**Kick-off memo: AGV wheel drive unit**

Our customer sells conversion kits to cart builders and plant engineers, who turn hand carts into vehicles that follow magnetic tape. The kit already has a control box, a battery and a hand lever. It needs the drive unit that bolts under the cart, pulls it and steers it. The cart's own casters carry the load. Plan for 300 units a year.

**The job**
- Tow 500 kg, cart included. That takes 320 N on the level, for whole shifts, and 420 N on 2% ramps up to 20 m long.
- Travel at 25 m/min or more.
- Steer at least 90° each way.
- Keep pulling where the floor lies up to 10 mm above or below its level.
- Hold the cart on the ramp if power fails.
- Let one person raise the drive at least 10 mm off the floor, where it stays, so that the cart can be pushed. Allow 120 N on the kit's 300 mm lever, which ends in a 10 mm hexagon.

**The fit**
- The cart has four M8 pads, 192 mm apart along it and 246 mm across, with their faces 176 mm above the floor. The deck is 260 mm up.
- Straight ahead, stay within 400 × 400 mm. While steering, stay within a 480 mm circle.
- Ground clearance 15 mm or more; mass 30 kg or less.
- The control box works at 24 V and has two motor outputs, for 200 W of motors in all. Each gives 5.5 A continuously, 7 A for a minute and 11 A for two seconds. It needs the tape's position and the steering angle, through one plug.
- Floors are dry, indoors, with 30 mm tape.

**Cost and upkeep**
- Aim for €1,400 in parts and assembly.
- Plant fitters do the servicing far from us. Wearing parts must come off with common hand tools, and bearings and drive parts should be standard sizes.

## Design

Axes: x rearward, y across, z up from the floor; the swivel axis is at the origin.

**1. Pull needs grip as well as torque.** I assume a friction of 0.6 for rubber on a dry floor. The ramp's 420 N then needs at least 420 / 0.6 = 700 N on the tyres. The casters carry the cart, so springs must supply most of it.

**2. Two driven wheels also steer.** The alternative is one driven wheel with a steering motor. At 25 m/min, 320 N is 133 W at the tyre. One output gives 5.5 A × 24 V = 132 W before any loss, so that layout fails. Two 100 W motors share the pull and steer by running at different speeds. At rated pull their 302 mm track gives 336 N × 0.151 m = 51 N·m about the swivel, and a third motor is saved.

**3. The motors lie beside the axle.**
- With brake and encoder, each gearmotor is 192 mm long behind its face. Two in line, plus two 40 mm tyres, make 464 mm, over the 400 allowed. So one lies ahead of the axle and one behind, each driving its wheel by 06B chain.
- The ratio is 30 × 19/17 = 33.5. At 2,500 rpm a 125 mm wheel runs at 29.3 m/min.
- Torque per wheel is 0.38 × 33.5 × 0.83, taken as 10.5 N·m, against 10.0 needed on the level. The ramp needs 13.1 N·m, or about 6.9 A, for some 41 s. Peak is 21 N·m.
- Peak chain pull is 21 N·m / 28.9 mm = 730 N.
- The gearmotors slide in slots, 3.8 mm to tighten and 1 mm to slacken. There is no idler or jack screw: fewer parts, but the fitter tensions by hand.

**4. The swivel must stay upright as the floor changes.** A single arm 181 mm long would tilt 3.2° over 10 mm, and a tape sensor 197 mm ahead would move 11 mm. I use a parallelogram: a welded arm, with two links 28 mm above its pivots.
- Two springs of 10 N/mm stand 75 mm ahead of and behind the swivel. Fitted, each is pressed 42.8 mm. That gives 856 N, and with some 20 kg of drive below them about 1,050 N on the tyres.
- Travel is 42.4 mm: 25 down and 17.4 up from the fitted height.
- Pulling through sloping links takes some load off the tyres, so grip is about 605 N at the fitted height and 474 N in a 10 mm dip. The dip sets the springs' free length of 111 mm: at 103 mm, grip there would be 385 N, under the ramp's 420. The longer springs load the lifter more, but the allowed hand force leaves room for it.

**5. One shaft carries steering and roll.**
- A Ø30 shaft runs in two 6006 bearings with centres 21 mm apart. A 51107 thrust bearing takes the springs' load.
- A peak pull of 670 N at the floor puts 670 × 169.5 / 21 = 5.4 kN on the lower 6006, whose static rating is about 8.3 kN.
- A pin in an arc stops the swivel at ±100°.
- Below it, a Ø12 pin lets the drive roll ±3°, so both tyres stay down on an uneven floor.

**6. A hand can't lift the springs directly.** Raised, the springs and the drive's weight pull the arm's nose down with about 1.36 kN. At 181 mm that is 246 N·m, while the allowed hand force gives 36.
- Two eccentrics of 4.4 mm throw therefore press rollers on the arm's short tails, with 3.3 kN each. 2 × 3.3 kN × 4.4 mm is about 29 N·m.
- They stop 10° past centre, so the springs hold them there.
- The tyres rise 40.4 mm from full droop, or 15.4 mm off the floor, less an estimated 2.3 mm of sag.

**7. Cables cross a joint that turns 200°.** A slip ring would take the shaft's centre, where the angle magnet sits, and would cost more. Since the swivel is stopped, one Ø8.5 trunk cable can roll as a U in a flat pan on the frame. The U tightens to a radius of 26 mm, about 3 times the cable's diameter, where flexing cables usually ask for 5 or more. A cable rated for that bend must be found, or the pan enlarged. The trunk ends with the other leads at one 24-pole socket at the rear.

**8. The sensors sit near motors and steel.** The tape sensor turns with the wheels. Its bracket is stainless steel, and a steel plate shields it from the motor. Its outer corner sweeps √(197² + 77²) = 212 mm, which sets the turning circle. The steering magnet sits in an aluminium plug, pinned so that straight ahead is mid-scale.

**9. Treads wear first.** Each rubber tread is cured on an aluminium core that comes off outward with four M5 screws. The hub, its two 6004 bearings and the chain stay on. The fixed axle is Ø25, with Ø20 journals.

**How 300 a year and €1,400 shape the making**
- Top plate, bracket, carrier and drive frame: laser-cut S235, folded where needed. Castings would need patterns and machining as well. Seats that must line up are reamed or drilled after folding or welding.
- Arm sides and links: 9.5 mm S355, laser-cut, then bored to common centres.
- Shafts, pins and cams: turned C45, ground where they run. The swivel shaft is 42CrMo4.
- Hubs and wheel cores: turned aluminium, for mass.
- Loop pan and sensor case: milled plastic plate. Cover ends: printed nylon. None needs a mould.
- Tooling goes only where the shape demands it: moulds for tyre and cap, a single-stroke draw for the chain cover, and a spun brake hood.

**Bought**
- Gearmotors with brake and encoder, chains, sprockets, bearings, PTFE-lined bushes, KR19 cam followers, connectors and standard fasteners.

**Assembly**
1. Weld the frame, finish its seats, pin the axle and lay in the loop pan.
2. Build the swivel on the bench and pin it to the frame.
3. Fit the gearmotors with slack bolts, then cover ends, hubs and chains. Slide the motors to tension the chains, and tighten them.
4. Fit chain covers, treads, tape sensor and trunk cable.
5. Bolt on the carrier, then fit the angle sensor, arm, links and springs.
6. Clamp the top plate, with its lifter, down over the springs, against 356 N, and fit the rear pivots.
7. Screw in the socket and snap in the cap.

**Service**
- Taking off a tread frees the way to the chain cover's screws. The angle sensor lifts out under the cap.

**Check against the brief**
- 320 N continuous: not shown yet. 2 × 10.5 / 0.0625 = 336 N, but only 5% is in hand, so the assumed efficiency of 0.83 is to be tested; 0.79 is needed.
- 420 N on the ramp: open too. Grip is 605 N at the fitted height, but 7 A for a minute gives only about 428 N. Friction and efficiency are to be tested. If efficiency is under 0.81, a 16-tooth motor sprocket must replace the 17-tooth one, for 6% more pull at 27.6 m/min. Its boss and the disc that clamps it must then shrink from 40 to 38 mm across, to clear the chain.
- Floor ±10 mm: travel met. Grip is met by calculation, at full load on the ramp in a 10 mm dip too: the tyres carry 850 N there and grip to 474 N against 420, if the friction proves right. At the bump stop each spring is pressed 60.2 mm, with 602 N. Its wire is then stressed to 8 × 602 × 28.2 / (π × 3.8³) = 790 N/mm²; wire of at least 1,700 N/mm² is specified, and 56% of that allows 950. That is the static load; fatigue between 328 and 528 N, over the ±10 mm, has yet to be worked out.
- Speed: met, 29.3 m/min at rated motor speed.
- Steering: met, ±100°. Pulling sideways twists the arm; its stiffness is to be tested.
- Holding on the ramp: 98 N of slope needs about 0.1 N·m at each motor brake; to be tested.
- Lift: met while the drive hangs level, about 13 mm. **Missed** if it tips to its roll stop: one tyre then clears the floor by only about 5 mm. Soft springs must keep the hanging drive within 0.5° of level, which costs 151 × sin 0.5° = 1.3 mm and leaves about 11.7; their stiffness has to be worked out, so that both tyres still press on uneven floors. Hand force is estimated at 97 N; it and the sag are to be tested. The lever turns 200° about a point 192 mm above the floor and 22 mm behind a pad's bolt. At 300 mm long it can't pass below, and the deck is only 68 mm above that point, so it must swing up outside the deck's edge; the customer must be asked whether the lever reaches in that far and the pad leaves it room. The model lacks the soft levelling springs.
- Pads: met, 192 × 246 mm at 176 mm. Height over the cap is 237 mm, under the 260 mm deck.
- Size: met, 355 × 353 mm, sweeping a 423 mm circle.
- Ground clearance: met, 19 mm. Mass: met, 25 kg.
- 24 V, 200 W, two outputs, one plug: met.
- Tape reading: to be tested; the board's lower edge is 34 mm above the floor.
- Dry indoor floors: met. No separate seal guards the wheel bearings, so wet floors are excluded.
- Servicing: met for treads and sprockets, which unscrew, and for chains, which open at a joining link. Bearings and bushes are standard sizes, but are pressed in, and changing them singly would need a press. So hubs and swivel are stocked as exchange units with their bearings in, and the other bushes are supplied with a bolt and sleeves that draw them. That meets the need with hand tools, but adds to the cost of spares.
- Cost: not costed, so the €1,400 stays open until parts and assembly are priced for 300 a year. Two motors instead of three, folded sheet and few tools serve it.
- Tight spot: a tyre that turns under the arm's tails with suspension and roll both on their stops clears them by an estimated 1 mm. Folding and welding scatter can use that up, so the tolerances must be summed before release, and the swivel's collar made to stop the roll sooner if they exceed it. Check it on the first unit.

design.py (build123d, millimetres) builds the pieces and their assembly, and ends with product, the parts list, where each made piece names the folder of its shop programs. Part 1 of 3:

FILE: design.py
"""Two-wheel drive unit of a tape-guided cart kit. +x is rearward, -y the left side, and the swivel axis stands on the origin."""

import math

from build123d import *


# Sheet stock and inside bend radii
T_TOP, R_TOP = 3.04, 3.5
T_PLATE, R_PLATE = 4.76, 5
T_LINK = 9.53
T_COVER = 1.21
CLEAR = {3: 3.4, 4: 4.5, 5: 5.5, 6: 6.6, 8: 9, 10: 10.5}  # ISO 273 clearance holes
SUNK_HEADS = {4: 9, 5: 11.2}  # ISO 10642
RUN = 0.05  # play of a running fit, off the shaft
PRESS = 0.05  # interference of a plug
BUSH_RUN = 0.03  # play of a ground f7 journal in its bush or seat
LEAD = 0.5  # lead-in chamfer

# Top plate, with the springs out on their stop; under a cart it stands 228 high
TOP_Z = 253
TOP_FRONT, TOP_REAR, TOP_HALF, TOP_WALL = -124, 137, 99, 55
FLANGE_HALF, FLANGE_CORNER = 158, 15
CART_HOLES = [(x, y) for x in (-92, 100) for y in (-123, 123)]  # M8
WALL_SLOTS = [(-92, 22, 35), (88, 28, 38.5)]  # x, width, length; a straight key reaches both rear pivots through the rear slot
SLOT_TOP = 240
WALL_HOLE_D, WALL_HOLE_Z = 22, 216
TAB_X, TAB_HALF, TAB_DROP = 150, 54, 67
RELIEF_W, RELIEF_DEPTH = 4, 4
LUG_Y, LUG_W, LUG_DROP, LUG_HOLE = -83, 14, 18, 6
SOCKET_Z, SOCKET_W, SOCKET_H, SOCKET_DEPTH, SOCKET_SCREWS = 196, 46, 12, 22, 60
CAP_D, CAP_RING_D, CAP_H, CAP_RIB, CAP_TURN = 82, 66, 9, 7, -45
CAP_HOLE, CAP_BEAD = 74, 0.6  # the angle sensor lifts out through it
UNDER_TOP = TOP_Z - T_TOP

# Parallel links, as (x, z)
ARM_PIVOT = (85, 205)
ARM_NOSE = (-92, 168)
LINK_STEP = (3, 28)  # from an arm's pivot to the link's above it; the link's front eye rises to 1.5 under the top plate
LINK_PIVOT = (ARM_PIVOT[0] + LINK_STEP[0], ARM_PIVOT[1] + LINK_STEP[1])
LINK_NOSE = (ARM_NOSE[0] + LINK_STEP[0], ARM_NOSE[1] + LINK_STEP[1])
ARM_L = math.dist(ARM_PIVOT, ARM_NOSE)
ARM_SLOPE = math.degrees(math.atan2(ARM_PIVOT[1] - ARM_NOSE[1], ARM_PIVOT[0] - ARM_NOSE[0]))
EYE_R, LINK_W = 10, 13
TAIL_R = 9  # it lies within its roller, so that a tyre swivels under it at the bump and roll stops
ARM_BACK, ARM_UNDER, ARM_BELLY, ARM_TAPER = 15, 7, 36, 110  # edges above and below the arm's axis, and where they turn
CHANNEL_HALF = 68.5  # outside of the carrier and of the pivot bracket
CHANNEL_IN = CHANNEL_HALF - T_PLATE
ARM_OUT = 61.5
ARM_IN = ARM_OUT - T_LINK
WEB_AHEAD, WEB_L, WEB_RISE, WEB_HOLE = 6, 58, 3, 39
BAR_D, BAR_SPIGOT_D, BAR_AT = 18, 10, (-39.5, 5.5)  # in the arm's own frame
PIN_D, BUSH_D, BUSH_L, BUSH_FLANGE_D, BUSH_FLANGE = 12, 14, 7, 20, 1  # ISO 3547 flanged bush, lined with PTFE
SLEEVE_BORE, SLEEVE_HEAD_D, SLEEVE_HEAD, SLEEVE_PILOT = 6.4, 18, 2, 3  # the pilot carries the pivot's load, and the screw only clamps
SLEEVE_END = CHANNEL_HALF + BUSH_FLANGE + 0.5  # its head clears the bush by the scatter of folding and welding
SLEEVE_L = SLEEVE_END - ARM_OUT + SLEEVE_PILOT
BRACKET_FRONT, BRACKET_REAR, BRACKET_BOTTOM = 68, 136, 191
RIB_FRONT, RIB_DEPTH, RIB_IN = -40, 27, 42  # ribs spread the bracket's moment over the top plate
RIB_TAPER, RIB_NECK = (20, 55), 22  # behind the cap they close in round the rear spring's seat

# Lifter: two eccentrics press needle rollers on the arm's tails down
LIFTER = (122, 217)
LIFTER_D, LIFTER_BUSH_D, LIFTER_BUSH_L, LIFTER_BUSH_END = 18, 20, 10, 71.8  # ISO 3547 bush, lined with PTFE
LIFTER_HEX, LIFTER_HEX_DEPTH, LIFTER_PILOT = 10, 12, 15  # takes the 10 mm hexagon of the kit's lever
CAM_D, CAM_THROW, CAM_W, CAM_Y = 36, 4.4, 24, 38.5  # lifts the wheels 40.4, which is 15 off the floor
CAM_START, LIFTER_SWING = 110, 200  # the throw turns from there by way of the rear, to 10 degrees past centre
CAM_PIN_D, CAM_PIN_IN = 5, 5.5  # inboard of the roller's track
FOLLOWER_D, FOLLOWER_W, FOLLOWER_CHEEK, STUD_D, STUD_L, FOLLOWER_TURN = 19, 11, 0.6, 8, 20, -68  # cam follower KR19
TAIL = tuple(at + CAM_THROW * f(math.radians(CAM_START)) + (CAM_D + FOLLOWER_D) / 2 * f(math.radians(FOLLOWER_TURN)) for at, f in zip(LIFTER, (math.cos, math.sin)))
LIFTER_PIN_D, LIFTER_PIN_TURN, STOP_PLATE_D = 8, 45, 45
LIFTER_PIN_Y = LIFTER_BUSH_END + 0.4 + LIFTER_PIN_D / 2
DRAG_Y, DRAG_GROOVE_D, DRAG_GROOVE_W, DRAG_CORD = 69.3, 15, 2.4, 1.8  # an O-ring, squeezed 17% in the left bush

# Carrier and springs
CARRIER_Z, CARRIER_NOSE, CARRIER_WALL = 150, 28, 26
CARRIER_WALL_END, WALL_TAPER, EAR = 48, 24, 10.5
TONGUE_END, TONGUE_LEFT, TONGUE_RIGHT = 92, 50, 24  # the trunk cable rises on its right
FLOOR_Z = CARRIER_Z + T_PLATE
DRAIN, DRAIN_D = (-113, 20), 8
BLANK, BLANK_HOLE, BLANK_D = (-101, -35), 26, 34
BOND = (-113, -5)
SPRING_X, SPRING_D, SPRING_WIRE, SPRING_COILS, SPRING_FREE = 75, 32, 3.8, 9.5, 111  # 10 N/mm, of wire of at least 1,700 N/mm2
SEAT_D, SEAT_T, SEAT_SPIGOT_D, SEAT_SPIGOT_H, SEAT_TIP_D, SEAT_H = 34, 2, 23.5, 6, 15, 26.4  # the tips meet as the bump stop
SPRING_L = UNDER_TOP - FLOOR_Z - SEAT_T
TRAVEL = UNDER_TOP - FLOOR_Z - 2 * SEAT_H
ARM_SWING = round(ARM_SLOPE - math.degrees(math.asin((ARM_PIVOT[1] - ARM_NOSE[1] - TRAVEL) / ARM_L)), 2)

# Swivel and roll pivot
SWIVEL_RANGE, ROLL_RANGE = 100, 3
FRAME_TOP = 118
ROLL_Z, HEAD_D, HEAD_FLATS, HEAD_BELOW = 98, 46, 40, 12
COLLAR_D, COLLAR_TOP = 74, 127
COLLAR_Z = FRAME_TOP + 2  # its rim stops the roll
JOURNAL_D, RADIAL_D, RADIAL_W = 30, 55, 13  # ISO 15 bearing 6006
STEP_D, THRUST_D, THRUST_W = 35, 52, 12  # ISO 104 bearing 51107; the locknut clamps the inner rings and their spacer down on its step
RADIAL_Z, RADIAL_GAP = 142, 8
RADIAL_TOP = RADIAL_Z + 2 * RADIAL_W + RADIAL_GAP
HOUSING_Z, HOUSING_TOP = COLLAR_TOP + 1.5, RADIAL_TOP + 3
HOUSING_LOW_D, HOUSING_D, HOUSING_FLANGE_D, HOUSING_FLANGE, HOUSING_PCD = 74, 70, 96, 8, 84
SWIVEL_STOP_R, STOP_PIN_D, STOP_SLOT_W, STOP_SLOT_DEPTH = 31.5, 6, 7, 4.5
NUT_D, NUT_BODY, NUT_H, NUT_PITCH = 45, 7, 10, 1.5  # bearing locknut M30 x 1.5 with a friction ring
SHAFT_TOP, SHAFT_BORE, SHAFT_BORE_DEPTH = RADIAL_TOP + NUT_H + 1, 16, 48
MAGNET_W, MAGNET_H, PLUG_HEAD_D, PLUG_HEAD, INDEX_PIN_D, INDEX_PIN_R = 6, 3, 26, 2, 2, 10.5  # the pin and the square pocket put straight ahead at mid-scale
POCKET_RELIEF_D, POCKET_RELIEF_PITCH = 2.5, 4.8
PCB_T = 1.6
ANGLE_BOARD_D, ANGLE_BOARD_Z, ANGLE_BOARD_SCREWS = 48, SHAFT_TOP + PLUG_HEAD + 3, 38
CUP_H, CUP_BORE, CUP_SPIGOT, CUP_PCD, CUP_TAP = 21, 51, 2.8, 62.5, 12
CUP_SCREW_TURNS = (0, 110, 240)  # uneven, so that the cup fits one way only
CUP_LEAD_Z, CUP_LEAD_TURN, CUP_LEAD_HOLE = 10, -60, 8  # the hole passes the lead's plug
ROLL_PIN_HEAD_D, CLIP_GROOVE_D, CLIP_T = 17, 10, 1.2  # DIN 6799 clip 10

# Drive frame: the left half; the right one is the same, turned about the swivel axis
CLEARANCE = 19
FRAME_HALF, FRAME_FRONT, FRAME_REAR, FRAME_INNER = 90, -150, 26, 6
FRAME_IN = FRAME_HALF - T_PLATE
HEAD_WINDOW, FACE_EDGE = 28, -70
CLIP_AT = 2 * FRAME_REAR + 0.6  # from the head of the roll pin
FIN_X, FIN_Y, FIN_L, FIN_H = -138, 1, 19, 28

# Cable loop: one trunk cable rolls as a U between the pan's wall and the swivel, under a lid
TRUNK, MOTOR_CABLE, SENSOR_CABLE, ANGLE_CABLE, BOND_CABLE, CABLE_GRIP = 8.5, 6, 5, 3.5, 2.5, 0.5
PAN_NOSE, PAN_NOSE_R, PAN_RING_R = (-79, -52), 51, 60  # the room inside
PAN_H, PAN_FLOOR, PAN_WALL, PAN_FOOT, PAN_FOOT_H, PAN_HOLE = 11, 1.5, 3, 2, 5, 80
LID_INNER_R, LID_END = 58, -8
PAN_SCREWS = [(-123, -15), (-15, -68)]
CLAMP_X, CLAMP_Y, CLAMP_L, CLAMP_W, CLAMP_H, CLAMP_SCREWS = -112, -4.5, 30, 10, 12, 20
TRUNK_Z = FRAME_TOP + PAN_FLOOR + TRUNK / 2
BOOT_Y, BOOT_L, BOOT_T, BOOT_PITCH = 4, 26, 11, 7  # the trunk parts into three tails
P_CLIP_W, P_CLIP_WALL, P_CLIP_EAR = 10, 1.5, 7
TRUNK_CLIP, LEAD_CLIP = (41, 50), (68, -32)  # where the cables pass, under and on the carrier
TAIL_R_ROUND, TAIL_CLIP_TURNS = 79, (60, 10)  # the right motor's tail goes round the pan

# Wheels; sizes along the axle count from the middle
WHEEL_D, TYRE_W, TYRE_IN, TYRE_SHOULDER = 125, 40, 131, 9
TYRE_SET_IN, TYRE_STEP_D = 1, 103  # the core stands out of the tyre, and centres in the mould
AXLE_Z, AXLE_D, AXLE_BODY_D = WHEEL_D / 2, 20, 25
CORE_D, DISH_D, DISH_DEPTH = 96, 90, 6
KEYING_AT, KEYING_W, KEYING_DEPTH = (10, 20, 30), 4, 2  # grooves that the rubber keys into
HUB_D, HUB_END, HUB_FLANGE_D, HUB_FLANGE, HUB_PCD = 57, 174, 82, 9, 72
CORE_SEAT_D, CORE_SEAT = 9.5, 27  # sunk screws: the tread comes off from outside, and frees the chain cover's screws
HUB_NECK_D, HUB_SPIGOT_D, HUB_BORE, SPROCKET_PCD = 48, 31, 27, 40
WHEEL_BEARING_D, WHEEL_BEARING_W, WHEEL_BEARINGS = 42, 12, (131, 155)  # ISO 15 bearing 6004
BEARING_END = WHEEL_BEARINGS[1] + WHEEL_BEARING_W
CIRCLIP_D, CIRCLIP_T = 44.5, 1.75  # DIN 472 circlip 42
SPACER_BORE, SPACER_D, SPACER_RIB_D, WASHER_D, WASHER_T = 20.2, 26, 36.4, 27, 3
AXLE_HALF, AXLE_PLAY, AXLE_TAP, SPROCKET_TAP = BEARING_END - 1, 0.02, 27, 14

# Chain drive: ISO 606 chain 06B
PITCH, ROLLER_D, TOOTH_W, LINKS = 9.525, 6.35, 5.3, 42
MOTOR_TEETH, WHEEL_TEETH, MOTOR_TIP_D, WHEEL_TIP_D = 17, 19, 55.3, 61.3
ROLLER_SEAT_R, FLANK_R, TOOTH_RELIEF, TOOTH_RELIEF_H = 3.27, 19, 1.2, 4.7  # ISO 606 tooth form
OUTPUT_STEP, BOSS_D, BOSS_L = 5.5, 40, 17  # the boss stops on the output shaft's shoulder, which sets the chain's line
CHAIN_Y = FRAME_IN + OUTPUT_STEP + BOSS_L - TOOTH_W / 2
TAKE_UP, SLACKEN = 3.8, 1  # the gearmotor slides in slots: 2% of wear, and together the step of a cranked link
SLOT_SHIFT = (TAKE_UP - SLACKEN) / 2
CHAIN_CENTRES = 114.26
MOTOR_Z = 64
OUTPUT_X = -math.sqrt(CHAIN_CENTRES**2 - (MOTOR_Z - AXLE_Z) ** 2)
CHAIN_SLOPE = -math.degrees(math.asin((MOTOR_Z - AXLE_Z) / CHAIN_CENTRES))
SPROCKET_IN = CHAIN_Y - TOOTH_W / 2
DISC_D, DISC_L, DISC_RIM, DISC_PILOT = 48, 10.3, 6, 4
COVER_NOSE_R, COVER_REAR_R, COVER_DEPTH, COVER_EDGE, COVER_END, COVER_WINDOW = 39, 42, 20, 7, 12.5, 54
COVER_NOSE = (-CHAIN_CENTRES - SLOT_SHIFT, 0)
POST_L, COVER_POSTS = 24, [(-44, 15), (-44, -15)]  # from the axle
GUARD_R, GUARD_WALL, GUARD_FLOOR, GUARD_SCREWS = 44, 3, 2, [(20, 20), (20, -20)]  # closes the cover behind the wheel's sprocket

# Gearmotor with a 90 mm square face; sizes along it count from that face
GEARHEAD, GEARHEAD_L, GEARHEAD_BOLTS, OUTPUT_OFFSET, RATIO = 90, 65, 73.5, 18, 30
OUTPUT_D, OUTPUT_STEP_D, OUTPUT_L, OUTPUT_TAP, PILOT_D = 15, 20, 26, 12, 34
KEY_W, KEY_L = 5, 16  # ISO 773 key 5 x 5
KEY_TOP, KEY_AT = OUTPUT_D / 2 + 2, OUTPUT_STEP + BOSS_L / 2
MOTOR_X = OUTPUT_X + OUTPUT_OFFSET
MOTOR_D, MOTOR_END, BELL_L, ARMATURE_D, MOTOR_SHAFT_D = 68, 151, 10, 44, 10
BRAKE_D, BRAKE_L, ENCODER_D, ENCODER_L = 58, 26, 44, 15
HOOD_D, HOOD_L, HOOD_EDGE = 72, 57, 4
HOOD_SCREW_TURNS = (60, 180, 300)
HOOD_NOTCH_TURNS, HOOD_NOTCH_DEPTH, HOOD_NOTCH_W = (97, 123), 17, 9.5  # between the middles of its round ends
HOOD_VENT_D, HOOD_VENT_TURN, HOOD_VENT_AT = 5, 80, 28
MOTOR_SOCKET_AT, MOTOR_SOCKET_OUT, MOTOR_SOCKET_W, MOTOR_THREAD = 131, 45, 16, 16  # on the flank toward the axle
MOTOR_PLUG_D, MOTOR_PLUG_L, MOTOR_PLUG_FROM, PLUG_THREAD_L = 20, 28, 10, 7

# Guide sensor
SHIELD_X, SHIELD_END, SHIELD_TOP = FRAME_FRONT - T_TOP, 120, 116
SENSOR_FRONT, SENSOR_HALF, SENSOR_TOP, SENSOR_BOTTOM = -197, 77, 88, 25
BRACKET_SCREWS = [(-60, 104), (-3, 104)]
SHIELD_SCREWS = [(-36, 36), (-3, 36)]
TIE_HOLES = [(-168, 11), (-168, 35)]
CASE_L, CASE_H, CASE_T, CASE_Z = 150, 49, 15, 30
CASE_SCREWS = [(-31, 72), (31, 72)]
POCKET_L, POCKET_H, POCKET_DEPTH, CASE_WALL = 142, 35, 8.6, 3
GUIDE_BOARD_L, GUIDE_BOARD_H, GUIDE_BOARD_SCREWS = 136, 23, [(-52, 5.5), (52, 5.5)]
GUIDE_BOARD_Z = CASE_Z + CASE_WALL + 1 + GUIDE_BOARD_H / 2
CASE_EXIT = (-12, 62.5)  # an M8 socket of IEC 61076-2-104
GUIDE_THREAD, GUIDE_FLANGE, GUIDE_PLUG_L, GUIDE_PLUG_ARM, GUIDE_OUTLET = 8, 3, 14, 20, 9
SHIELD_EXIT, SHIELD_HOLE = (21, 82), 22  # the hole passes the plug

ON_END = (Align.CENTER, Align.CENTER, Align.MIN)
HANGING = (Align.CENTER, Align.CENTER, Align.MAX)


def polar(r, degrees, about=(0, 0)):
    return about[0] + r * math.cos(math.radians(degrees)), about[1] + r * math.sin(math.radians(degrees))


def circle_of(d, count, first=0):
    return [polar(d / 2, first + 360 * k / count) for k in range(count)]


def clip_screw(cable_at, d, turn):
    """Where the screw of a P-clip stands, beside its cable."""
    return polar(d / 2 + P_CLIP_EAR, turn, cable_at)


def outline(corners, plane=Plane.XY):
    """A sketch through corners (u, v), or (u, v, radius) where the corner is round."""
    with BuildSketch() as sketch:
        with BuildLine():
            Polyline([c[:2] for c in corners], close=True)
        make_face()
        for u, v, radius in (c for c in corners if len(c) > 2):
            fillet(sketch.vertices().sort_by_distance((u, v, 0))[0], radius)
    return plane * sketch.sketch


def half_section(*corners):
    """The half section of a turned piece, through corners (diameter, z), or (diameter, z, chamfer)."""
    flat, points = [Vector(c[0] / 2, c[1]) for c in corners], []
    for k, (corner, here) in enumerate(zip(corners, flat)):
        sides = (flat[k - 1], flat[(k + 1) % len(flat)])
        points += [here + (side - here).normalized() * corner[2] for side in sides] if len(corner) > 2 else [here]
    return outline([(p.X, p.Y) for p in points], Plane.XZ)


def ring_section(bore, d, length, edge=0.3, z=0):
    return half_section((bore, z, edge), (d, z, edge), (d, z + length, edge), (bore, z + length, edge))


def channel_section(half, height, t, r, plane):
    """A U that stands on v = 0; with a negative height it hangs from it."""
    floor = math.copysign(t, height)
    return outline([(-half, height), (-half, 0, r + t), (half, 0, r + t), (half, height), (half - t, height), (half - t, floor, r), (t - half, floor, r), (t - half, height)], plane)


def drop_section(root, face, drop, t, r, plane):
    """A flange that leaves a sheet under v = 0 at u = root and hangs with its outside at u = face."""
    inside = face - math.copysign(t, face - root)
    return outline([(root, 0), (face, 0, r + t), (face, -drop), (inside, -drop), (inside, -t, r), (root, -t)], plane)


def on_arm(point):
    """A point (x, z) of the product in the arm's own frame."""
    v = Vector(point[0] - ARM_PIVOT[0], point[1] - ARM_PIVOT[1]).rotate(Axis.Z, -ARM_SLOPE)
    return v.X, v.Y


def tangents(a, ra, b, rb):
    """Where the line on the left of a to b touches the two circles."""
    way = math.degrees(math.atan2(b[1] - a[1], b[0] - a[0]) + math.acos((ra - rb) / math.dist(a, b)))
    return polar(ra, way, a), polar(rb, way, b)


# Top plate and lifter

def make_top_blank():
    t, r, foot = T_TOP, R_TOP, -TOP_WALL
    side = [(TOP_HALF, 0, r + t), (TOP_HALF, foot + t, r), (FLANGE_HALF, foot + t), (FLANGE_HALF, foot), (TOP_HALF - t, foot, r + t), (TOP_HALF - t, -t, r)]
    with BuildPart() as plate:
        extrude(outline(side + [(-c[0], *c[1:]) for c in side[::-1]], Plane.YZ.offset(TOP_FRONT)), TOP_REAR - TOP_FRONT, dir=(1, 0, 0))
        fillet([e for e in plate.edges().filter_by(Axis.Z) if abs(e.center().Y) > FLANGE_HALF - 1], FLANGE_CORNER)
        extrude(drop_section(TOP_REAR - 1, TAB_X, TAB_DROP, t, r, Plane.XZ), TAB_HALF, both=True)
        extrude(drop_section(TOP_FRONT + 1, TOP_FRONT - r - t, LUG_DROP, t, r, Plane.XZ.offset(-LUG_Y)), LUG_W / 2, both=True)
        with BuildSketch():
            Circle(CAP_HOLE / 2)
            with Locations(CART_HOLES):
                Circle(CLEAR[8] / 2)
            with Locations([(TOP_REAR, way * (TAB_HALF + RELIEF_W / 2)) for way in (-1, 1)]):
                Rectangle(2 * RELIEF_DEPTH, RELIEF_W)
        extrude(amount=foot, mode=Mode.SUBTRACT)
        with BuildSketch(Plane.XZ):
            with Locations((0, WALL_HOLE_Z - TOP_Z), (LIFTER[0], LIFTER[1] - TOP_Z)):
                Circle(WALL_HOLE_D / 2)
        extrude(amount=TOP_HALF + 1, both=True, mode=Mode.SUBTRACT)
        with BuildSketch(Plane.YZ.offset(TAB_X)):
            with Locations((0, SOCKET_Z - TOP_Z)):
                with Locations((0, -SOCKET_H / 2)):
                    RectangleRounded(SOCKET_W + 1, 2 * SOCKET_H + 1, 1)  # open below, for the socket with its loom on
                with GridLocations(SOCKET_SCREWS, 0, 2, 1):
                    Circle(3 / 2)
        extrude(amount=-t, mode=Mode.SUBTRACT)
        with BuildSketch(Plane.YZ.offset(TOP_FRONT - r)):
            with Locations((LUG_Y, LUG_HOLE - LUG_DROP)):
                Circle(CLEAR[4] / 2)  # for the cart's bonding lead
        extrude(amount=-t, mode=Mode.SUBTRACT)
    return plate.part


def make_top_plate():
    with BuildPart() as plate:
        add(make_top_blank())
        with BuildSketch(Plane.XZ):
            for x, width, length in WALL_SLOTS:
                with Locations((x, SLOT_TOP - length / 2 - TOP_Z)):
                    SlotOverall(length, width, rotation=90)
        extrude(amount=TOP_HALF + R_TOP, both=True, mode=Mode.SUBTRACT)
    return plate.part


def make_cap():
    r, floor, skirt = CAP_HOLE / 2 - 0.1, 2.2, T_TOP + 3.2
    dish_r = CAP_RING_D / 2 - 4
    with BuildPart() as cap:
        revolve(outline([(0, floor), (dish_r - 2, floor, 2), (dish_r, CAP_H, 1.5), (CAP_RING_D / 2, CAP_H, 1.5), (CAP_RING_D / 2 + 1.5, 4.5, 1), (CAP_D / 2, 4.5, 3.5), (CAP_D / 2, 0),
                         (r, 0), (r, -T_TOP), (r + 0.8, -T_TOP - CAP_BEAD), (r - 1, -skirt), (r - 2.3, -skirt), (r - 2.5, 0), (0, 0)], Plane.XZ), Axis.Z)
        across = Plane.YZ.rotated((0, 0, CAP_TURN))
        extrude(outline([(-CAP_RIB / 2 - 1, 1), (CAP_RIB / 2 + 1, 1), (CAP_RIB / 2 - 1, CAP_H - 0.5, 2), (1 - CAP_RIB / 2, CAP_H - 0.5, 2)], across), dish_r + 1, both=True)
    return cap.part


def make_pivot_bracket():
    bottom, boss = BRACKET_BOTTOM - UNDER_TOP, BRACKET_REAR - LIFTER[0]
    under_lifter = LIFTER[1] - boss - UNDER_TOP  # the followers' nuts pass below it
    wall = [(RIB_FRONT, 1), (RIB_FRONT, -RIB_DEPTH, 4), (BRACKET_FRONT - 38, -RIB_DEPTH, 20), (BRACKET_FRONT, bottom, 8), (ARM_PIVOT[0] + 17, bottom, 8),
            (LIFTER[0] - 8, under_lifter, 8), (BRACKET_REAR, under_lifter, boss), (BRACKET_REAR, 1)]
    edge = [(RIB_FRONT, -RIB_IN), (RIB_TAPER[0], -RIB_IN, 20), (RIB_TAPER[1], -RIB_NECK, 20), (SPRING_X + RIB_NECK, -RIB_NECK, 20)]
    window = edge + [(x, -y, *round_by) for x, y, *round_by in edge[::-1]]
    with BuildPart() as bracket:
        extrude(channel_section(CHANNEL_HALF, bottom, T_PLATE, R_PLATE, Plane.YZ.offset(RIB_FRONT)), BRACKET_REAR - RIB_FRONT, dir=(1, 0, 0))
        extrude(outline(wall, Plane.XZ.offset(CHANNEL_HALF + 1)), 2 * CHANNEL_HALF + 2, dir=(0, 1, 0), mode=Mode.INTERSECT)
        extrude(outline(window), T_PLATE, dir=(0, 0, -1), mode=Mode.SUBTRACT)
        with BuildSketch(Plane.XZ.shift_origin((0, 0, -UNDER_TOP))):
            for points, d in (([ARM_PIVOT, LINK_PIVOT], BUSH_D), ([LIFTER], LIFTER_BUSH_D)):
                with Locations(points):
                    Circle(d / 2)
        extrude(amount=CHANNEL_HALF, both=True, mode=Mode.SUBTRACT)
    return bracket.part


def make_stop_plate():  # the lifter pin lies on one end of it or the other
    half = (360 - LIFTER_SWING) / 2
    apex = (LIFTER_PIN_D / 2 / math.sin(math.radians(half)), 0)
    with BuildPart() as plate:
        with BuildSketch():
            Circle(STOP_PLATE_D / 2)
            Circle(LIFTER_BUSH_D / 2 + 1, mode=Mode.SUBTRACT)
            add(outline([apex, *[polar(STOP_PLATE_D, turn, apex) for turn in (-half, 0, half)]]), mode=Mode.INTERSECT)
        extrude(amount=T_LINK)
    return plate.part


def make_pivot_sleeve(stock=0):
    d, bore = PIN_D - BUSH_RUN + stock, SLEEVE_BORE
    with BuildPart() as sleeve:
        revolve(half_section((bore, -SLEEVE_HEAD), (SLEEVE_HEAD_D, -SLEEVE_HEAD, 0.3), (SLEEVE_HEAD_D, 0), (d, 0), (d, SLEEVE_L, 0.3 + stock / 2), (bore, SLEEVE_L)), Axis.Z)
    return sleeve.part


LIFTER_HOLES = [(LIFTER_PIN_Y, 90 + LIFTER_PIN_TURN - CAM_START, LIFTER_PIN_D), (CAM_Y - CAM_PIN_IN, 90, CAM_PIN_D)]  # from the middle, turn, diameter


def make_lifter_shaft():  # the cams' throw lies along y
    d, end = LIFTER_D - BUSH_RUN, TOP_HALF
    with BuildPart() as shaft:
        revolve(half_section((0, -end), (d, -end, 1), (d, end, 1), (LIFTER_HEX, end), (LIFTER_HEX, end - LIFTER_PILOT), (0, end - LIFTER_PILOT)), Axis.Z)
        with BuildSketch(Plane.XY.offset(end)):
            RegularPolygon(LIFTER_HEX / 2 + 0.05, 6, major_radius=False)
        extrude(amount=-LIFTER_HEX_DEPTH, mode=Mode.SUBTRACT)
        revolve(half_section(*[(across, DRAG_Y + way * DRAG_GROOVE_W / 2) for across, way in ((DRAG_GROOVE_D, -1), (d, -1), (d, 1), (DRAG_GROOVE_D, 1))]), Axis.Z, mode=Mode.SUBTRACT)
        for z, turn, pin in LIFTER_HOLES:
            with Locations(*[Pos(0, 0, way * z) * Rot(0, 0, turn) * Rot(0, 90, 0) for way in (1, -1)]):
                Cylinder(pin / 2, 2 * d, mode=Mode.SUBTRACT)
    return shaft.part


def make_cam_blank(stock=0):
    with BuildPart() as blank:
        with Locations((0, CAM_THROW)):
            Cylinder((CAM_D + stock) / 2, CAM_W)
        chamfer(blank.edges().filter_by(GeomType.CIRCLE), LEAD + stock / 2)
    return blank.part


def make_cam():
    with BuildPart() as cam:
        add(make_cam_blank())
        Cylinder(LIFTER_D / 2, CAM_W, mode=Mode.SUBTRACT)
        chamfer([e for e in cam.edges().filter_by(GeomType.CIRCLE).group_by(Axis.Z)[-1] if e.radius < CAM_D / 3], LEAD)
        with Locations((0, 0, -CAM_PIN_IN)):
            Cylinder(CAM_PIN_D / 2, 2 * CAM_D, rotation=(90, 0, 0), mode=Mode.SUBTRACT)  # right through, so that the pin can be driven out
    return cam.part


# Suspension

PIVOT_EYES = [(0, 0), (-ARM_L, 0)]


def make_arm_blank():
    nose, tail = PIVOT_EYES[1], on_arm(TAIL)
    back, belly = tangents((0, 0), ARM_BACK, tail, TAIL_R), tangents(tail, TAIL_R, (-ARM_BELLY, -ARM_UNDER), 0)
    with BuildPart() as side:
        with BuildSketch():
            add(outline([(-ARM_L, -ARM_UNDER), *belly[::-1], *back[::-1], (0, ARM_BACK), (-ARM_TAPER, ARM_BACK), (-ARM_L, EYE_R)]))
            for at, r in (((0, 0), ARM_BACK), (nose, EYE_R), (tail, TAIL_R)):
                with Locations(at):
                    Circle(r)
            for at, d in ((on_arm(LIFTER), LIFTER_D + 4), (BAR_AT, BAR_SPIGOT_D)):
                with Locations(at):
                    Circle(d / 2, mode=Mode.SUBTRACT)
        extrude(amount=T_LINK, dir=(0, 0, 1))
    return side.part


def make_arm_side():  # the left one; its upper face looks outward
    with BuildPart() as side:
        add(make_arm_blank())
        with Locations([(*p, T_LINK) for p in PIVOT_EYES]):
            CounterBoreHole(6 / 2, PIN_D / 2, SLEEVE_PILOT)
        with Locations((*on_arm(TAIL), T_LINK)):
            Hole(STUD_D / 2)
    return side.part


def make_right_arm_side():
    with BuildPart() as side:
        mirror(make_arm_side(), Plane.XZ)
    return side.part


def make_arm_web():
    spring = ARM_L + WEB_AHEAD - (ARM_PIVOT[0] + SPRING_X) / math.cos(math.radians(ARM_SLOPE))
    with BuildPart() as web:
        with BuildSketch():
            Rectangle(WEB_L, 2 * ARM_IN, align=(Align.MIN, Align.CENTER))
            with Locations((spring + 2, 0)):
                Circle(WEB_HOLE / 2, mode=Mode.SUBTRACT)
        extrude(amount=T_PLATE)
    return web.part


def make_tail_bar():  # the arm's torsion bar
    d, end = BAR_SPIGOT_D - 0.1, ARM_OUT - 1
    with BuildPart() as bar:
        revolve(half_section((0, -end), (d, -end, LEAD), (d, -ARM_IN), (BAR_D, -ARM_IN), (BAR_D, ARM_IN), (d, ARM_IN), (d, end, LEAD), (0, end)), Axis.Z)
    return bar.part


def make_link_blank():
    with BuildPart() as link:
        with BuildSketch():
            Rectangle(ARM_L, LINK_W, align=(Align.MAX, Align.CENTER))
            with Locations(PIVOT_EYES):
                Circle(EYE_R)
        extrude(amount=T_LINK)
        fillet([e for e in link.edges().filter_by(Axis.Z) if abs(abs(e.center().Y) - LINK_W / 2) < 0.01], EYE_R)
    return link.part


def make_link():
    with BuildPart() as link:
        add(make_link_blank())
        with Locations([(*p, T_LINK) for p in PIVOT_EYES]):
            CounterBoreHole(6 / 2, PIN_D / 2, SLEEVE_PILOT)
    return link.part


CARRIER_TAPS = [BOND, clip_screw(TRUNK_CLIP, TRUNK, -90), clip_screw(LEAD_CLIP, MOTOR_CABLE, -90)]


def make_carrier():
    x, z, end, bend = LINK_NOSE[0], LINK_NOSE[1] - CARRIER_Z, CARRIER_WALL_END, R_PLATE + T_PLATE
    wall = [(TOP_FRONT, -1), (TOP_FRONT, CARRIER_NOSE, 6), (x - 9, z + EAR, 10), (x + 10, z + EAR, 10), (x + 44, CARRIER_WALL, 20), (end - WALL_TAPER, CARRIER_WALL, 10), (end, bend + 5, 3), (end, -1)]
    tongue = [(0, -TONGUE_LEFT), (TONGUE_END, -TONGUE_LEFT, 8), (TONGUE_END, TONGUE_RIGHT, 8), (end, TONGUE_RIGHT, 12), (end, TONGUE_LEFT), (0, TONGUE_LEFT)]
    with BuildPart() as carrier:
        extrude(channel_section(CHANNEL_HALF, z + 2 * EAR, T_PLATE, R_PLATE, Plane.YZ.offset(TOP_FRONT)), end - TOP_FRONT, dir=(1, 0, 0))
        extrude(outline(wall, Plane.XZ.offset(CHANNEL_HALF + 1)), 2 * CHANNEL_HALF + 2, dir=(0, 1, 0), mode=Mode.INTERSECT)
        extrude(outline(tongue), T_PLATE, dir=(0, 0, 1))
        fillet(carrier.edges().filter_by(Axis.Z).sort_by_distance((end, -TONGUE_LEFT, 0))[0], 6)
        with BuildSketch():
            for points, d in (([(0, 0)], HOUSING_D + 0.4), (circle_of(HOUSING_PCD, 4, 45) + [(-SPRING_X, 0), (SPRING_X, 0)], CLEAR[6]),
                              ([DRAIN], DRAIN_D), ([BLANK], BLANK_HOLE), (CARRIER_TAPS, 4)):
                with Locations(points):
                    Circle(d / 2)
        extrude(amount=T_PLATE, mode=Mode.SUBTRACT)
        with BuildSketch(Plane.XZ.shift_origin((0, 0, -CARRIER_Z))):
            with Locations(ARM_NOSE, LINK_NOSE):
                Circle(BUSH_D / 2)
        extrude(amount=CHANNEL_HALF, both=True, mode=Mode.SUBTRACT)
    return carrier.part


def make_upper_seat():
    with BuildPart() as seat:
        revolve(half_section((0, 0), (SEAT_D, 0), (SEAT_D, SEAT_T, 0.3), (SEAT_SPIGOT_D, SEAT_T), (SEAT_SPIGOT_D, SEAT_SPIGOT_H), (SEAT_TIP_D, SEAT_H), (0, SEAT_H)), Axis.Z)
    return seat.part


def make_spring_seat():  # the spring stands round it, on the carrier's floor
    with BuildPart() as seat:
        revolve(half_section((0, 0), (SEAT_SPIGOT_D, 0), (SEAT_SPIGOT_D, SEAT_SPIGOT_H), (SEAT_TIP_D, SEAT_H), (0, SEAT_H)), Axis.Z)
        Hole(6 / 2)
    return seat.part


def make_spring():
    with BuildPart() as spring:
        with BuildSketch():
            Circle(SPRING_D / 2)
            Circle(SPRING_D / 2 - SPRING_WIRE, mode=Mode.SUBTRACT)
        extrude(amount=SPRING_L)
    return spring.part


# Swivel

def stop_slot():
    """The arc in which the stop pin runs; the pin meets its ends at the limits of the swivel."""
    half = SWIVEL_RANGE - math.degrees((STOP_SLOT_W - STOP_PIN_D) / 2 / SWIVEL_STOP_R)
    with BuildSketch() as slot:
        with BuildLine(mode=Mode.PRIVATE) as path:
            CenterArc((0, 0), SWIVEL_STOP_R, -half, 2 * half)
        SlotArc(path.edges()[0], STOP_SLOT_W)
    return slot.sketch


CUP_SCREWS = [polar(CUP_PCD / 2, turn) for turn in CUP_SCREW_TURNS]
INDEX_PIN = polar(INDEX_PIN_R, CUP_LEAD_TURN)


def make_swivel_housing():  # z = 0 is the face that bears under the carrier
    foot, thrust, seat, top = (z - CARRIER_Z for z in (HOUSING_Z, COLLAR_TOP + THRUST_W, RADIAL_Z, HOUSING_TOP))
    with BuildPart() as housing:
        revolve(half_section((THRUST_D + 0.5, foot, LEAD), (HOUSING_LOW_D, foot, LEAD), (HOUSING_LOW_D, -HOUSING_FLANGE), (HOUSING_FLANGE_D, -HOUSING_FLANGE, LEAD), (HOUSING_FLANGE_D, 0, LEAD),
                             (HOUSING_D, 0), (HOUSING_D, top, 1), (RADIAL_D, top, LEAD), (RADIAL_D, seat), (RADIAL_D - 6, seat), (RADIAL_D - 6, seat - 1),
                             (STEP_D + 2, seat - 1), (STEP_D + 2, thrust), (THRUST_D + 0.5, thrust)), Axis.Z)
        extrude(Plane.XY.offset(foot) * stop_slot(), STOP_SLOT_DEPTH, dir=(0, 0, 1), mode=Mode.SUBTRACT)
        with Locations(circle_of(HOUSING_PCD, 4, 45)):
            Cylinder(6 / 2, HOUSING_FLANGE, align=HANGING, mode=Mode.SUBTRACT)
        with Locations([(*p, top) for p in CUP_SCREWS]):
            Cylinder(3 / 2, CUP_TAP, align=HANGING, mode=Mode.SUBTRACT)
    return housing.part


def make_swivel_shaft():  # z = 0 is the roll axis
    under, collar, step, thread, top = (z - ROLL_Z for z in (COLLAR_Z, COLLAR_TOP, RADIAL_Z, RADIAL_TOP - 1, SHAFT_TOP))
    with BuildPart() as shaft:
        revolve(half_section((0, -HEAD_BELOW), (HEAD_D, -HEAD_BELOW, 1), (HEAD_D, under), (COLLAR_D, under), (COLLAR_D, collar, LEAD), (STEP_D, collar), (STEP_D, step, 0.3), (JOURNAL_D, step),
                             (JOURNAL_D, thread - 3), (JOURNAL_D - 2.4, thread - 3), (JOURNAL_D - 2.4, thread), (JOURNAL_D, thread), (JOURNAL_D, top, 1),
                             (SHAFT_BORE, top, LEAD), (SHAFT_BORE, top - SHAFT_BORE_DEPTH), (0, top - SHAFT_BORE_DEPTH)), Axis.Z)
        with BuildSketch(Plane.XY.offset(under)):
            with GridLocations(HEAD_FLATS + 10, 0, 2, 1):
                Rectangle(10, HEAD_D)
        extrude(amount=-under - HEAD_BELOW, mode=Mode.SUBTRACT)
        Cylinder(BUSH_D / 2, HEAD_D, rotation=(0, 90, 0), mode=Mode.SUBTRACT)
        with Locations((SWIVEL_STOP_R, 0, collar)):
            Cylinder(STOP_PIN_D / 2, collar - under, align=HANGING, mode=Mode.SUBTRACT)
        with Locations((*INDEX_PIN, top)):
            Cylinder(INDEX_PIN_D / 2, 7, align=HANGING, mode=Mode.SUBTRACT)
    return shaft.part


def make_swivel_spacer():
    with BuildPart() as spacer:
        revolve(ring_section(RADIAL_D - 6, RADIAL_D - 0.2, RADIAL_GAP), Axis.Z)
    return spacer.part


def make_journal_spacer():
    with BuildPart() as spacer:
        revolve(ring_section(JOURNAL_D + 0.2, STEP_D + 1, RADIAL_GAP), Axis.Z)
    return spacer.part


def make_plug_blank():
    d = SHAFT_BORE + PRESS
    with BuildPart() as plug:
        revolve(half_section((0, -8), (d, -8, LEAD), (d, 0), (PLUG_HEAD_D, 0), (PLUG_HEAD_D, PLUG_HEAD, 0.3), (0, PLUG_HEAD)), Axis.Z)
    return plug.part


def make_magnet_plug():
    with BuildPart() as plug:
        add(make_plug_blank())
        with BuildSketch(Plane.XY.offset(PLUG_HEAD)):
            Rectangle(MAGNET_W + 0.1, MAGNET_W + 0.1)
            with GridLocations(POCKET_RELIEF_PITCH, POCKET_RELIEF_PITCH, 2, 2):
                Circle(POCKET_RELIEF_D / 2)
        extrude(amount=-MAGNET_H, mode=Mode.SUBTRACT)
        with Locations((INDEX_PIN_R, 0)):
            Hole((INDEX_PIN_D + 0.1) / 2)
    return plug.part


def make_sensor_cup():  # its spigot centres it in the bearing seat, and its step centres the board
    step = ANGLE_BOARD_Z - HOUSING_TOP
    ceiling, spigot, seat = step + PCB_T, RADIAL_D - RUN, ANGLE_BOARD_D + 0.1
    with BuildPart() as cup:
        revolve(half_section((CUP_BORE, -CUP_SPIGOT, 0.3), (spigot, -CUP_SPIGOT, LEAD), (spigot, 0), (HOUSING_D, 0, LEAD), (HOUSING_D, CUP_H, LEAD), (0, CUP_H),
                             (0, ceiling), (seat, ceiling), (seat, step, 0.3), (CUP_BORE, step)), Axis.Z)
        with Locations(CUP_SCREWS):
            Cylinder(CLEAR[3] / 2, CUP_H, align=ON_END, mode=Mode.SUBTRACT)
        with Locations(circle_of(ANGLE_BOARD_SCREWS, 2, CUP_LEAD_TURN + 90)):
            Cylinder(3 / 2, CUP_H, align=ON_END, mode=Mode.SUBTRACT)
        with Locations(Pos(0, 0, CUP_LEAD_Z) * Rot(0, 0, CUP_LEAD_TURN) * Rot(0, 90, 0)):
            Cylinder(CUP_LEAD_HOLE / 2, HOUSING_D, align=ON_END, mode=Mode.SUBTRACT)
    return cup.part


def make_angle_board():
    with BuildPart() as board:
        with BuildSketch():
            Circle(ANGLE_BOARD_D / 2)
            with GridLocations(0, ANGLE_BOARD_SCREWS, 1, 2):
                Circle(3.2 / 2, mode=Mode.SUBTRACT)
        extrude(amount=PCB_T)
    return board.part


def make_roll_pin(stock=0):  # a second one locates the axle
    d, groove = PIN_D - BUSH_RUN + stock, CLIP_AT
    with BuildPart() as pin:
        revolve(half_section((0, -3), (ROLL_PIN_HEAD_D, -3, LEAD), (ROLL_PIN_HEAD_D, 0), (d, 0), (d, groove), (CLIP_GROOVE_D, groove), (CLIP_GROOVE_D, groove + CLIP_T + 0.05),
                             (d, groove + CLIP_T + 0.05), (d, groove + 4, LEAD + stock / 2), (0, groove + 4)), Axis.Z)
    return pin.part


# Drive frame

GEARHEAD_HOLES = [(MOTOR_X + u * GEARHEAD_BOLTS / 2, MOTOR_Z + v * GEARHEAD_BOLTS / 2) for u in (-1, 1) for v in (-1, 1)]
MOTOR_SLOTS = [((x - SLOT_SHIFT, z), width) for (x, z), width in [((OUTPUT_X, MOTOR_Z), PILOT_D + 0.2), *[(p, CLEAR[6]) for p in GEARHEAD_HOLES]]]
CLAMP_HOLES = [(CLAMP_X + way * CLAMP_SCREWS / 2, CLAMP_Y) for way in (-1, 1)]
TAIL_CLIP_SCREWS = [clip_screw(polar(TAIL_R_ROUND, turn), MOTOR_CABLE, turn) for turn in TAIL_CLIP_TURNS]
FRAME_TOP_TAPS = PAN_SCREWS + CLAMP_HOLES + [(-x, -y) for x, y in TAIL_CLIP_SCREWS]
FRAME_SIDE_TAPS = [(x, AXLE_Z + z) for x, z in COVER_POSTS + GUARD_SCREWS]


def make_frame_half():  # z = 0 is the top face
    t, r, drop = T_PLATE, R_PLATE, FRAME_TOP - CLEARANCE
    bend = r + t
    front, side = FRAME_FRONT + bend, bend - FRAME_HALF  # where the two bends begin
    top = [(FRAME_FRONT, side), (FRAME_REAR, side), (FRAME_REAR, -HEAD_WINDOW), (t - FRAME_REAR, -HEAD_WINDOW, 3), (t - FRAME_REAR, 0), (-FRAME_REAR - 2, 0), (-FRAME_REAR - 2 - FRAME_INNER, FRAME_INNER),
           (front, FRAME_INNER), (front, FACE_EDGE), (front + t, FACE_EDGE, 2), (front + t, FACE_EDGE - t, 2), (FRAME_FRONT, FACE_EDGE - t)]
    with BuildPart() as half:
        extrude(outline(top), t, dir=(0, 0, -1))
        extrude(drop_section(side + 1, -FRAME_HALF, drop, t, r, Plane.YZ.offset(FRAME_REAR)), FRAME_REAR - FRAME_FRONT, dir=(-1, 0, 0))
        extrude(drop_section(front + 1, FRAME_FRONT, drop, t, r, Plane.XZ.offset(-FRAME_INNER)), FRAME_INNER - FACE_EDGE, dir=(0, -1, 0))
        with BuildSketch(Plane.XZ.offset(FRAME_HALF).shift_origin((0, -FRAME_HALF, -FRAME_TOP))):
            for points, d in (([(0, AXLE_Z)], AXLE_BODY_D), (FRAME_SIDE_TAPS, 4)):
                with Locations(points):
                    Circle(d / 2)
            for at, width in MOTOR_SLOTS:
                with Locations(at):
                    SlotCenterToCenter(TAKE_UP + SLACKEN, width)
        extrude(amount=-t, mode=Mode.SUBTRACT)
        with BuildSketch(Plane.YZ.offset(FRAME_FRONT).shift_origin((FRAME_FRONT, 0, -FRAME_TOP))):
            with Locations(BRACKET_SCREWS + SHIELD_SCREWS):
                Circle(4 / 2)
        extrude(amount=t, mode=Mode.SUBTRACT)
        with Locations(FRAME_TOP_TAPS):
            Cylinder(4 / 2, t, align=HANGING, mode=Mode.SUBTRACT)
    return half.part


def make_bulkhead():  # y = 0 is the roll axis
    top, bottom, corner = FRAME_TOP - T_PLATE - ROLL_Z, CLEARANCE - ROLL_Z, R_PLATE + 1
    with BuildPart() as bulkhead:
        with BuildSketch():
            add(outline([(-FRAME_IN, bottom), (FRAME_IN, bottom), (FRAME_IN, top - corner), (FRAME_IN - corner, top), (corner - FRAME_IN, top), (-FRAME_IN, top - corner)]))
            with Locations((0, 0), (0, AXLE_Z - ROLL_Z)):
                Circle(PIN_D / 2, mode=Mode.SUBTRACT)
            with Locations((0, (top + bottom) / 2 - 2)), GridLocations(86, 0, 2, 1):
                RectangleRounded(54, 56, 12, mode=Mode.SUBTRACT)
        extrude(amount=T_PLATE)
    return bulkhead.part


def make_harness_fin():  # it ends under the carrier's sweep
    with BuildPart() as fin:
        with BuildSketch():
            with BuildLine():
                Polyline((0, 2), (0, 0), (FIN_L, 0), (FIN_L, FIN_H), (FIN_L - 4, FIN_H))
                RadiusArc((FIN_L - 4, FIN_H), (0, 2), 34)
            make_face()
        extrude(amount=T_TOP)
    return fin.part


def pan_outline(beyond):
    """The pan's outline, so far beyond its room: round the nose and the ring, and straight behind the clamp."""
    nose_r, ring_r, back = PAN_NOSE_R + beyond, PAN_RING_R + beyond, CLAMP_Y + CLAMP_W / 2
    front, rear = (CLAMP_X - CLAMP_L / 2, back), (CLAMP_X + CLAMP_L / 2, back)
    with BuildSketch() as sketch:
        add(outline([*tangents((0, 0), ring_r, PAN_NOSE, nose_r), *tangents(PAN_NOSE, nose_r, front, 0), (*rear, 12), tangents(rear, 0, (0, 0), ring_r)[1]][::-1]))
        Circle(ring_r)
        with Locations(PAN_NOSE):
            Circle(nose_r)
    return sketch.sketch


def pan_room():
    """The room of the loop, with the gap in the wall where the clamp stands."""
    face, side, air = CLAMP_Y - CLAMP_W / 2 - 0.2, CLAMP_X + CLAMP_L / 2 + 0.2, 20
    mouth, wall_end = (CLAMP_X - TRUNK / 2 - 1, face), (side, CLAMP_Y)
    with BuildSketch() as room:
        add(outline([PAN_NOSE, *tangents(PAN_NOSE, PAN_NOSE_R, mouth, 0), (CLAMP_X - CLAMP_L, face), (CLAMP_X - CLAMP_L, face + air), (side, face + air),
                     *tangents(wall_end, 0, (0, 0), PAN_RING_R), (0, 0)][::-1]))
        Circle(PAN_RING_R)
        with Locations(PAN_NOSE):
            Circle(PAN_NOSE_R)
        fillet(room.vertices().sort_by_distance((PAN_NOSE[0] + PAN_NOSE_R, PAN_NOSE[1], 0))[0], 3)
    return room.sketch


def make_loop_pan():  # the swivel's axis stands on the origin
    with BuildPart() as pan:
        extrude(pan_outline(PAN_WALL + PAN_FOOT), PAN_FOOT_H, dir=(0, 0, 1))
        extrude(pan_outline(PAN_WALL), PAN_H, dir=(0, 0, 1))
        extrude(Plane.XY.offset(PAN_FLOOR) * pan_room(), PAN_H, dir=(0, 0, 1), mode=Mode.SUBTRACT)
        Hole(PAN_HOLE / 2)
        with Locations(PAN_SCREWS + CLAMP_HOLES):
            Hole(CLEAR[4] / 2)
    return pan.part


def make_loop_lid():
    with BuildPart() as lid:
        with BuildSketch():
            add(pan_outline(PAN_WALL - 1))
            with Locations((LID_END, CLAMP_Y - CLAMP_W / 2 - 0.3)):
                Rectangle(4 * PAN_NOSE_R, 4 * PAN_NOSE_R, align=Align.MAX, mode=Mode.INTERSECT)
            Circle(LID_INNER_R, mode=Mode.SUBTRACT)
            with Locations(PAN_SCREWS):
                Circle(CLEAR[4] / 2, mode=Mode.SUBTRACT)
        extrude(amount=T_COVER, dir=(0, 0, 1))
    return lid.part


def make_cable_clamp():  # y = 0 bears on the pan's floor, so that the cable leaves it without a step
    with BuildPart() as clamp:
        with BuildSketch():
            add(outline([(-CLAMP_L / 2, 0), (CLAMP_L / 2, 0), (CLAMP_L / 2, CLAMP_H, 0.5), (-CLAMP_L / 2, CLAMP_H, 0.5)]))
            SlotOverall(2 * (TRUNK - CABLE_GRIP), TRUNK, rotation=90, mode=Mode.SUBTRACT)
        extrude(amount=CLAMP_W / 2, both=True)
        with GridLocations(CLAMP_SCREWS, 0, 2, 1):
            Cylinder(CLEAR[4] / 2, 3 * CLAMP_H, rotation=(90, 0, 0), mode=Mode.SUBTRACT)
    return clamp.part


# Wheels and chain drives; z runs outward along the axle

def make_axle(stock=0):  # each wheel is clamped against a shoulder of its own
    d, body, shoulder, end, floor = AXLE_D - AXLE_PLAY + stock, AXLE_BODY_D - BUSH_RUN + stock, WHEEL_BEARINGS[0], AXLE_HALF, AXLE_HALF - AXLE_TAP
    with BuildPart() as axle:
        revolve(half_section((0, 0), (body, 0), (body, shoulder, LEAD + stock / 2), (d, shoulder), (d, end, 1 + stock / 2), (10, end), (10, floor), (0, floor)), Axis.Z)
        mirror(about=Plane.XY)
        Cylinder(PIN_D / 2, 2 * body, rotation=(0, 90, 0), mode=Mode.SUBTRACT)
    return axle.part


def make_inner_spacer():  # its rib keeps it centred in the outer spacer until the axle comes
    length = WHEEL_BEARINGS[1] - WHEEL_BEARINGS[0] - WHEEL_BEARING_W
    low, high = length / 2 - 1.5, length / 2 + 1.5
    with BuildPart() as spacer:
        revolve(half_section((SPACER_BORE, 0, LEAD), (SPACER_D, 0, 0.3), (SPACER_D, low), (SPACER_RIB_D, low, 0.3), (SPACER_RIB_D, high, 0.3), (SPACER_D, high),
                             (SPACER_D, length, 0.3), (SPACER_BORE, length, LEAD)), Axis.Z)
    return spacer.part


def make_outer_spacer():
    with BuildPart() as spacer:
        revolve(ring_section(WHEEL_BEARING_D - 5, WHEEL_BEARING_D - 0.2, WHEEL_BEARINGS[1] - WHEEL_BEARINGS[0] - WHEEL_BEARING_W), Axis.Z)
    return spacer.part


def make_axle_washer():
    with BuildPart() as washer:
        revolve(ring_section(CLEAR[10], WASHER_D, WASHER_T), Axis.Z)
    return washer.part

def make_hub():  # z = 0 bears on the wheel core
    start, seat, shoulder, clip, end = (a - TYRE_IN for a in (SPROCKET_IN + 0.5, SPROCKET_IN + TOOTH_W, WHEEL_BEARINGS[0], BEARING_END, HUB_END))
    d, spigot, bore = HUB_D - RUN, HUB_SPIGOT_D - RUN, WHEEL_BEARING_D
    with BuildPart() as hub:
        revolve(half_section((HUB_BORE, start), (spigot, start, LEAD), (spigot, seat), (HUB_NECK_D, seat, LEAD), (HUB_NECK_D, -HUB_FLANGE), (HUB_FLANGE_D, -HUB_FLANGE, LEAD), (HUB_FLANGE_D, 0, LEAD),
                             (d, 0), (d, end, 1), (bore, end, LEAD), (bore, clip + CIRCLIP_T + 0.1), (CIRCLIP_D, clip + CIRCLIP_T + 0.1), (CIRCLIP_D, clip), (bore, clip),
                             (bore, shoulder), (bore - 5, shoulder), (bore - 5, shoulder - 1), (HUB_BORE, shoulder - 1)), Axis.Z)
        with Locations(circle_of(HUB_PCD, 4, 45)):
            Cylinder(5 / 2, HUB_FLANGE, align=HANGING, mode=Mode.SUBTRACT)
        with Locations([(*p, seat) for p in circle_of(SPROCKET_PCD, 4)]):
            Cylinder(4 / 2, SPROCKET_TAP, align=ON_END, mode=Mode.SUBTRACT)
    return hub.part


def keying_grooves():
    root = CORE_D - 2 * KEYING_DEPTH
    return [half_section((root, z - KEYING_W / 2), (CORE_D, z - KEYING_W / 2), (CORE_D, z + KEYING_W / 2), (root, z + KEYING_W / 2)) for z in KEYING_AT]


def make_wheel_core():
    floor = TYRE_W - DISH_DEPTH
    with BuildPart() as core:
        revolve(half_section((HUB_D, 0, 0.8), (CORE_D, 0), (CORE_D, TYRE_W), (DISH_D, TYRE_W), (DISH_D - 4, floor), (HUB_D, floor, LEAD)), Axis.Z)
        for groove in keying_grooves():
            revolve(groove, Axis.Z, mode=Mode.SUBTRACT)
        with Locations([(*p, floor) for p in circle_of(HUB_PCD, 4, 45)]):
            CounterBoreHole(CLEAR[5] / 2, CORE_SEAT_D / 2, floor - CORE_SEAT)
    return core.part


def make_tyre():
    side = [(CORE_D / 2, TYRE_SET_IN), (TYRE_STEP_D / 2, TYRE_SET_IN), (TYRE_STEP_D / 2 + 1, TYRE_SET_IN + 1), (WHEEL_D / 2, TYRE_SET_IN + 1, TYRE_SHOULDER)]
    with BuildPart() as tyre:
        revolve(outline(side + [(r, TYRE_W - z, *round_by) for r, z, *round_by in side[::-1]], Plane.XZ), Axis.Z)
        for groove in keying_grooves():
            revolve(groove, Axis.Z)
    return tyre.part


def pitch_r(teeth):
    return PITCH / 2 / math.sin(math.pi / teeth)


def make_toothed_disc(teeth, tip_d):
    """The teeth of a bought sprocket, with a roller's seat on +x."""
    r, tip, roller, half = pitch_r(teeth), tip_d / 2, (pitch_r(teeth), 0), (130 - 90 / teeth) / 2
    foot, centre = polar(ROLLER_SEAT_R, 180 - half, roller), Vector(polar(ROLLER_SEAT_R + FLANK_R, 180 - half, roller))
    top = polar(tip, math.degrees(math.atan2(centre.Y, centre.X) - math.acos((centre.length**2 + tip**2 - FLANK_R**2) / (2 * centre.length * tip))))
    with BuildSketch() as gap:
        with BuildLine():
            TangentArc(foot, top, tangent=polar(1, 90 - half))
            Line(top, (tip + PITCH, 0))
            mirror(about=Plane.XZ)
            ThreePointArc(foot, (r - ROLLER_SEAT_R, 0), (foot[0], -foot[1]))
        make_face()
    full = tip_d - 2 * TOOTH_RELIEF_H
    with BuildPart() as disc:
        revolve(half_section((0, 0), (full, 0), (tip_d, TOOTH_RELIEF), (tip_d, TOOTH_W - TOOTH_RELIEF), (full, TOOTH_W), (0, TOOTH_W)), Axis.Z)
        with BuildSketch():
            with PolarLocations(0, teeth):
                add(gap.sketch)
        extrude(amount=TOOTH_W, dir=(0, 0, 1), mode=Mode.SUBTRACT)
    return disc.part


def make_wheel_sprocket():
    with BuildPart() as sprocket:
        add(make_toothed_disc(WHEEL_TEETH, WHEEL_TIP_D))
        revolve(half_section((0, 0), (HUB_SPIGOT_D, 0), (HUB_SPIGOT_D, TOOTH_W - LEAD), (HUB_SPIGOT_D + 2 * LEAD, TOOTH_W), (0, TOOTH_W)), Axis.Z, mode=Mode.SUBTRACT)
        with Locations(circle_of(SPROCKET_PCD, 4)):
            Hole(CLEAR[4] / 2)
    return sprocket.part


def make_motor_sprocket():  # z = 0 bears on the shaft's shoulder
    with BuildPart() as sprocket:
        revolve(half_section((0, 0), (BOSS_D, 0, 1), (BOSS_D, BOSS_L), (0, BOSS_L)), Axis.Z)
        with Locations((0, 0, BOSS_L - TOOTH_W)):
            add(make_toothed_disc(MOTOR_TEETH, MOTOR_TIP_D))
        revolve(half_section((0, 0), (OUTPUT_D + 2 * LEAD, 0), (OUTPUT_D, LEAD), (OUTPUT_D, BOSS_L), (0, BOSS_L)), Axis.Z, mode=Mode.SUBTRACT)
        Box(KEY_TOP + 0.3, KEY_W, BOSS_L, align=(Align.MIN, Align.CENTER, Align.MIN), mode=Mode.SUBTRACT)
    return sprocket.part


def make_sprocket_disc():  # it clamps the sprocket, and fills the cover's window
    rim, pilot, head = DISC_L - DISC_RIM, OUTPUT_D + 0.1, SUNK_HEADS[5]
    with BuildPart() as disc:
        revolve(half_section((pilot, 0, LEAD), (BOSS_D, 0, LEAD), (BOSS_D, rim), (DISC_D, rim, LEAD), (DISC_D, DISC_L, 1), (head, DISC_L), (CLEAR[5], DISC_L - (head - CLEAR[5]) / 2),
                             (CLEAR[5], DISC_PILOT), (pilot, DISC_PILOT)), Axis.Z)
    return disc.part


def rollers():
    """The chain's rollers, with the wheel on the origin and the motor on -x."""
    rear = [Vector(polar(pitch_r(WHEEL_TEETH), k * 360 / WHEEL_TEETH)) for k in range(round(WHEEL_TEETH / 4) + 1)]
    front = [Vector(polar(pitch_r(MOTOR_TEETH), 180 - k * 360 / MOTOR_TEETH, (-CHAIN_CENTRES, 0))) for k in range(round(MOTOR_TEETH / 4), -1, -1)]
    span = LINKS // 2 + 2 - len(rear) - len(front)
    upper = rear + [rear[-1] + (front[0] - rear[-1]) * k / span for k in range(1, span)] + front
    return upper + [Vector(p.X, -p.Y) for p in upper[-2:0:-1]]


def make_chain():
    pins, inside, leaf, height = rollers(), 5.72, 1.2, 8.2
    with BuildPart() as chain:
        for layer in (0, 1):
            with BuildSketch(*[Plane.XY.offset(way * (inside / 2 + (layer + 0.5) * leaf) - leaf / 2) for way in (1, -1)]):
                for a, b in list(zip(pins, pins[1:] + pins[:1]))[layer::2]:
                    SlotCenterPoint((a + b) / 2, b, height)
            extrude(amount=leaf)
        for d, length in ((ROLLER_D, inside), (3.28, 12.6)):
            with Locations(pins):
                Cylinder(d / 2, length)
    return chain.part


def cover_outline(inset, end):
    """The chain cover's outline, set in by inset and run out to x = end."""
    nose, r = COVER_NOSE, COVER_NOSE_R - inset
    a, b = tangents(nose, r, (0, 0), COVER_REAR_R - inset)
    far = (end, a[1] + (b[1] - a[1]) * (end - a[0]) / (b[0] - a[0]))
    with BuildSketch() as sketch:
        with BuildLine():
            ThreePointArc(a, (nose[0] - r, 0), (a[0], -a[1]))
            Polyline((a[0], -a[1]), (far[0], -far[1]), far, a)
        make_face()
    return sketch.sketch


def cover_body(inset, end, depth):
    """The room within the cover's outside (inset 0) or inside (inset T_COVER); z = 0 is the inside of its face."""
    with BuildPart() as body:
        extrude(Plane.XY.offset(T_COVER - inset) * cover_outline(inset, end), depth, dir=(0, 0, -1))
        fillet(body.edges().group_by(Axis.Z)[-1].sort_by(Axis.X)[:-1], COVER_EDGE - inset)
    return body.part
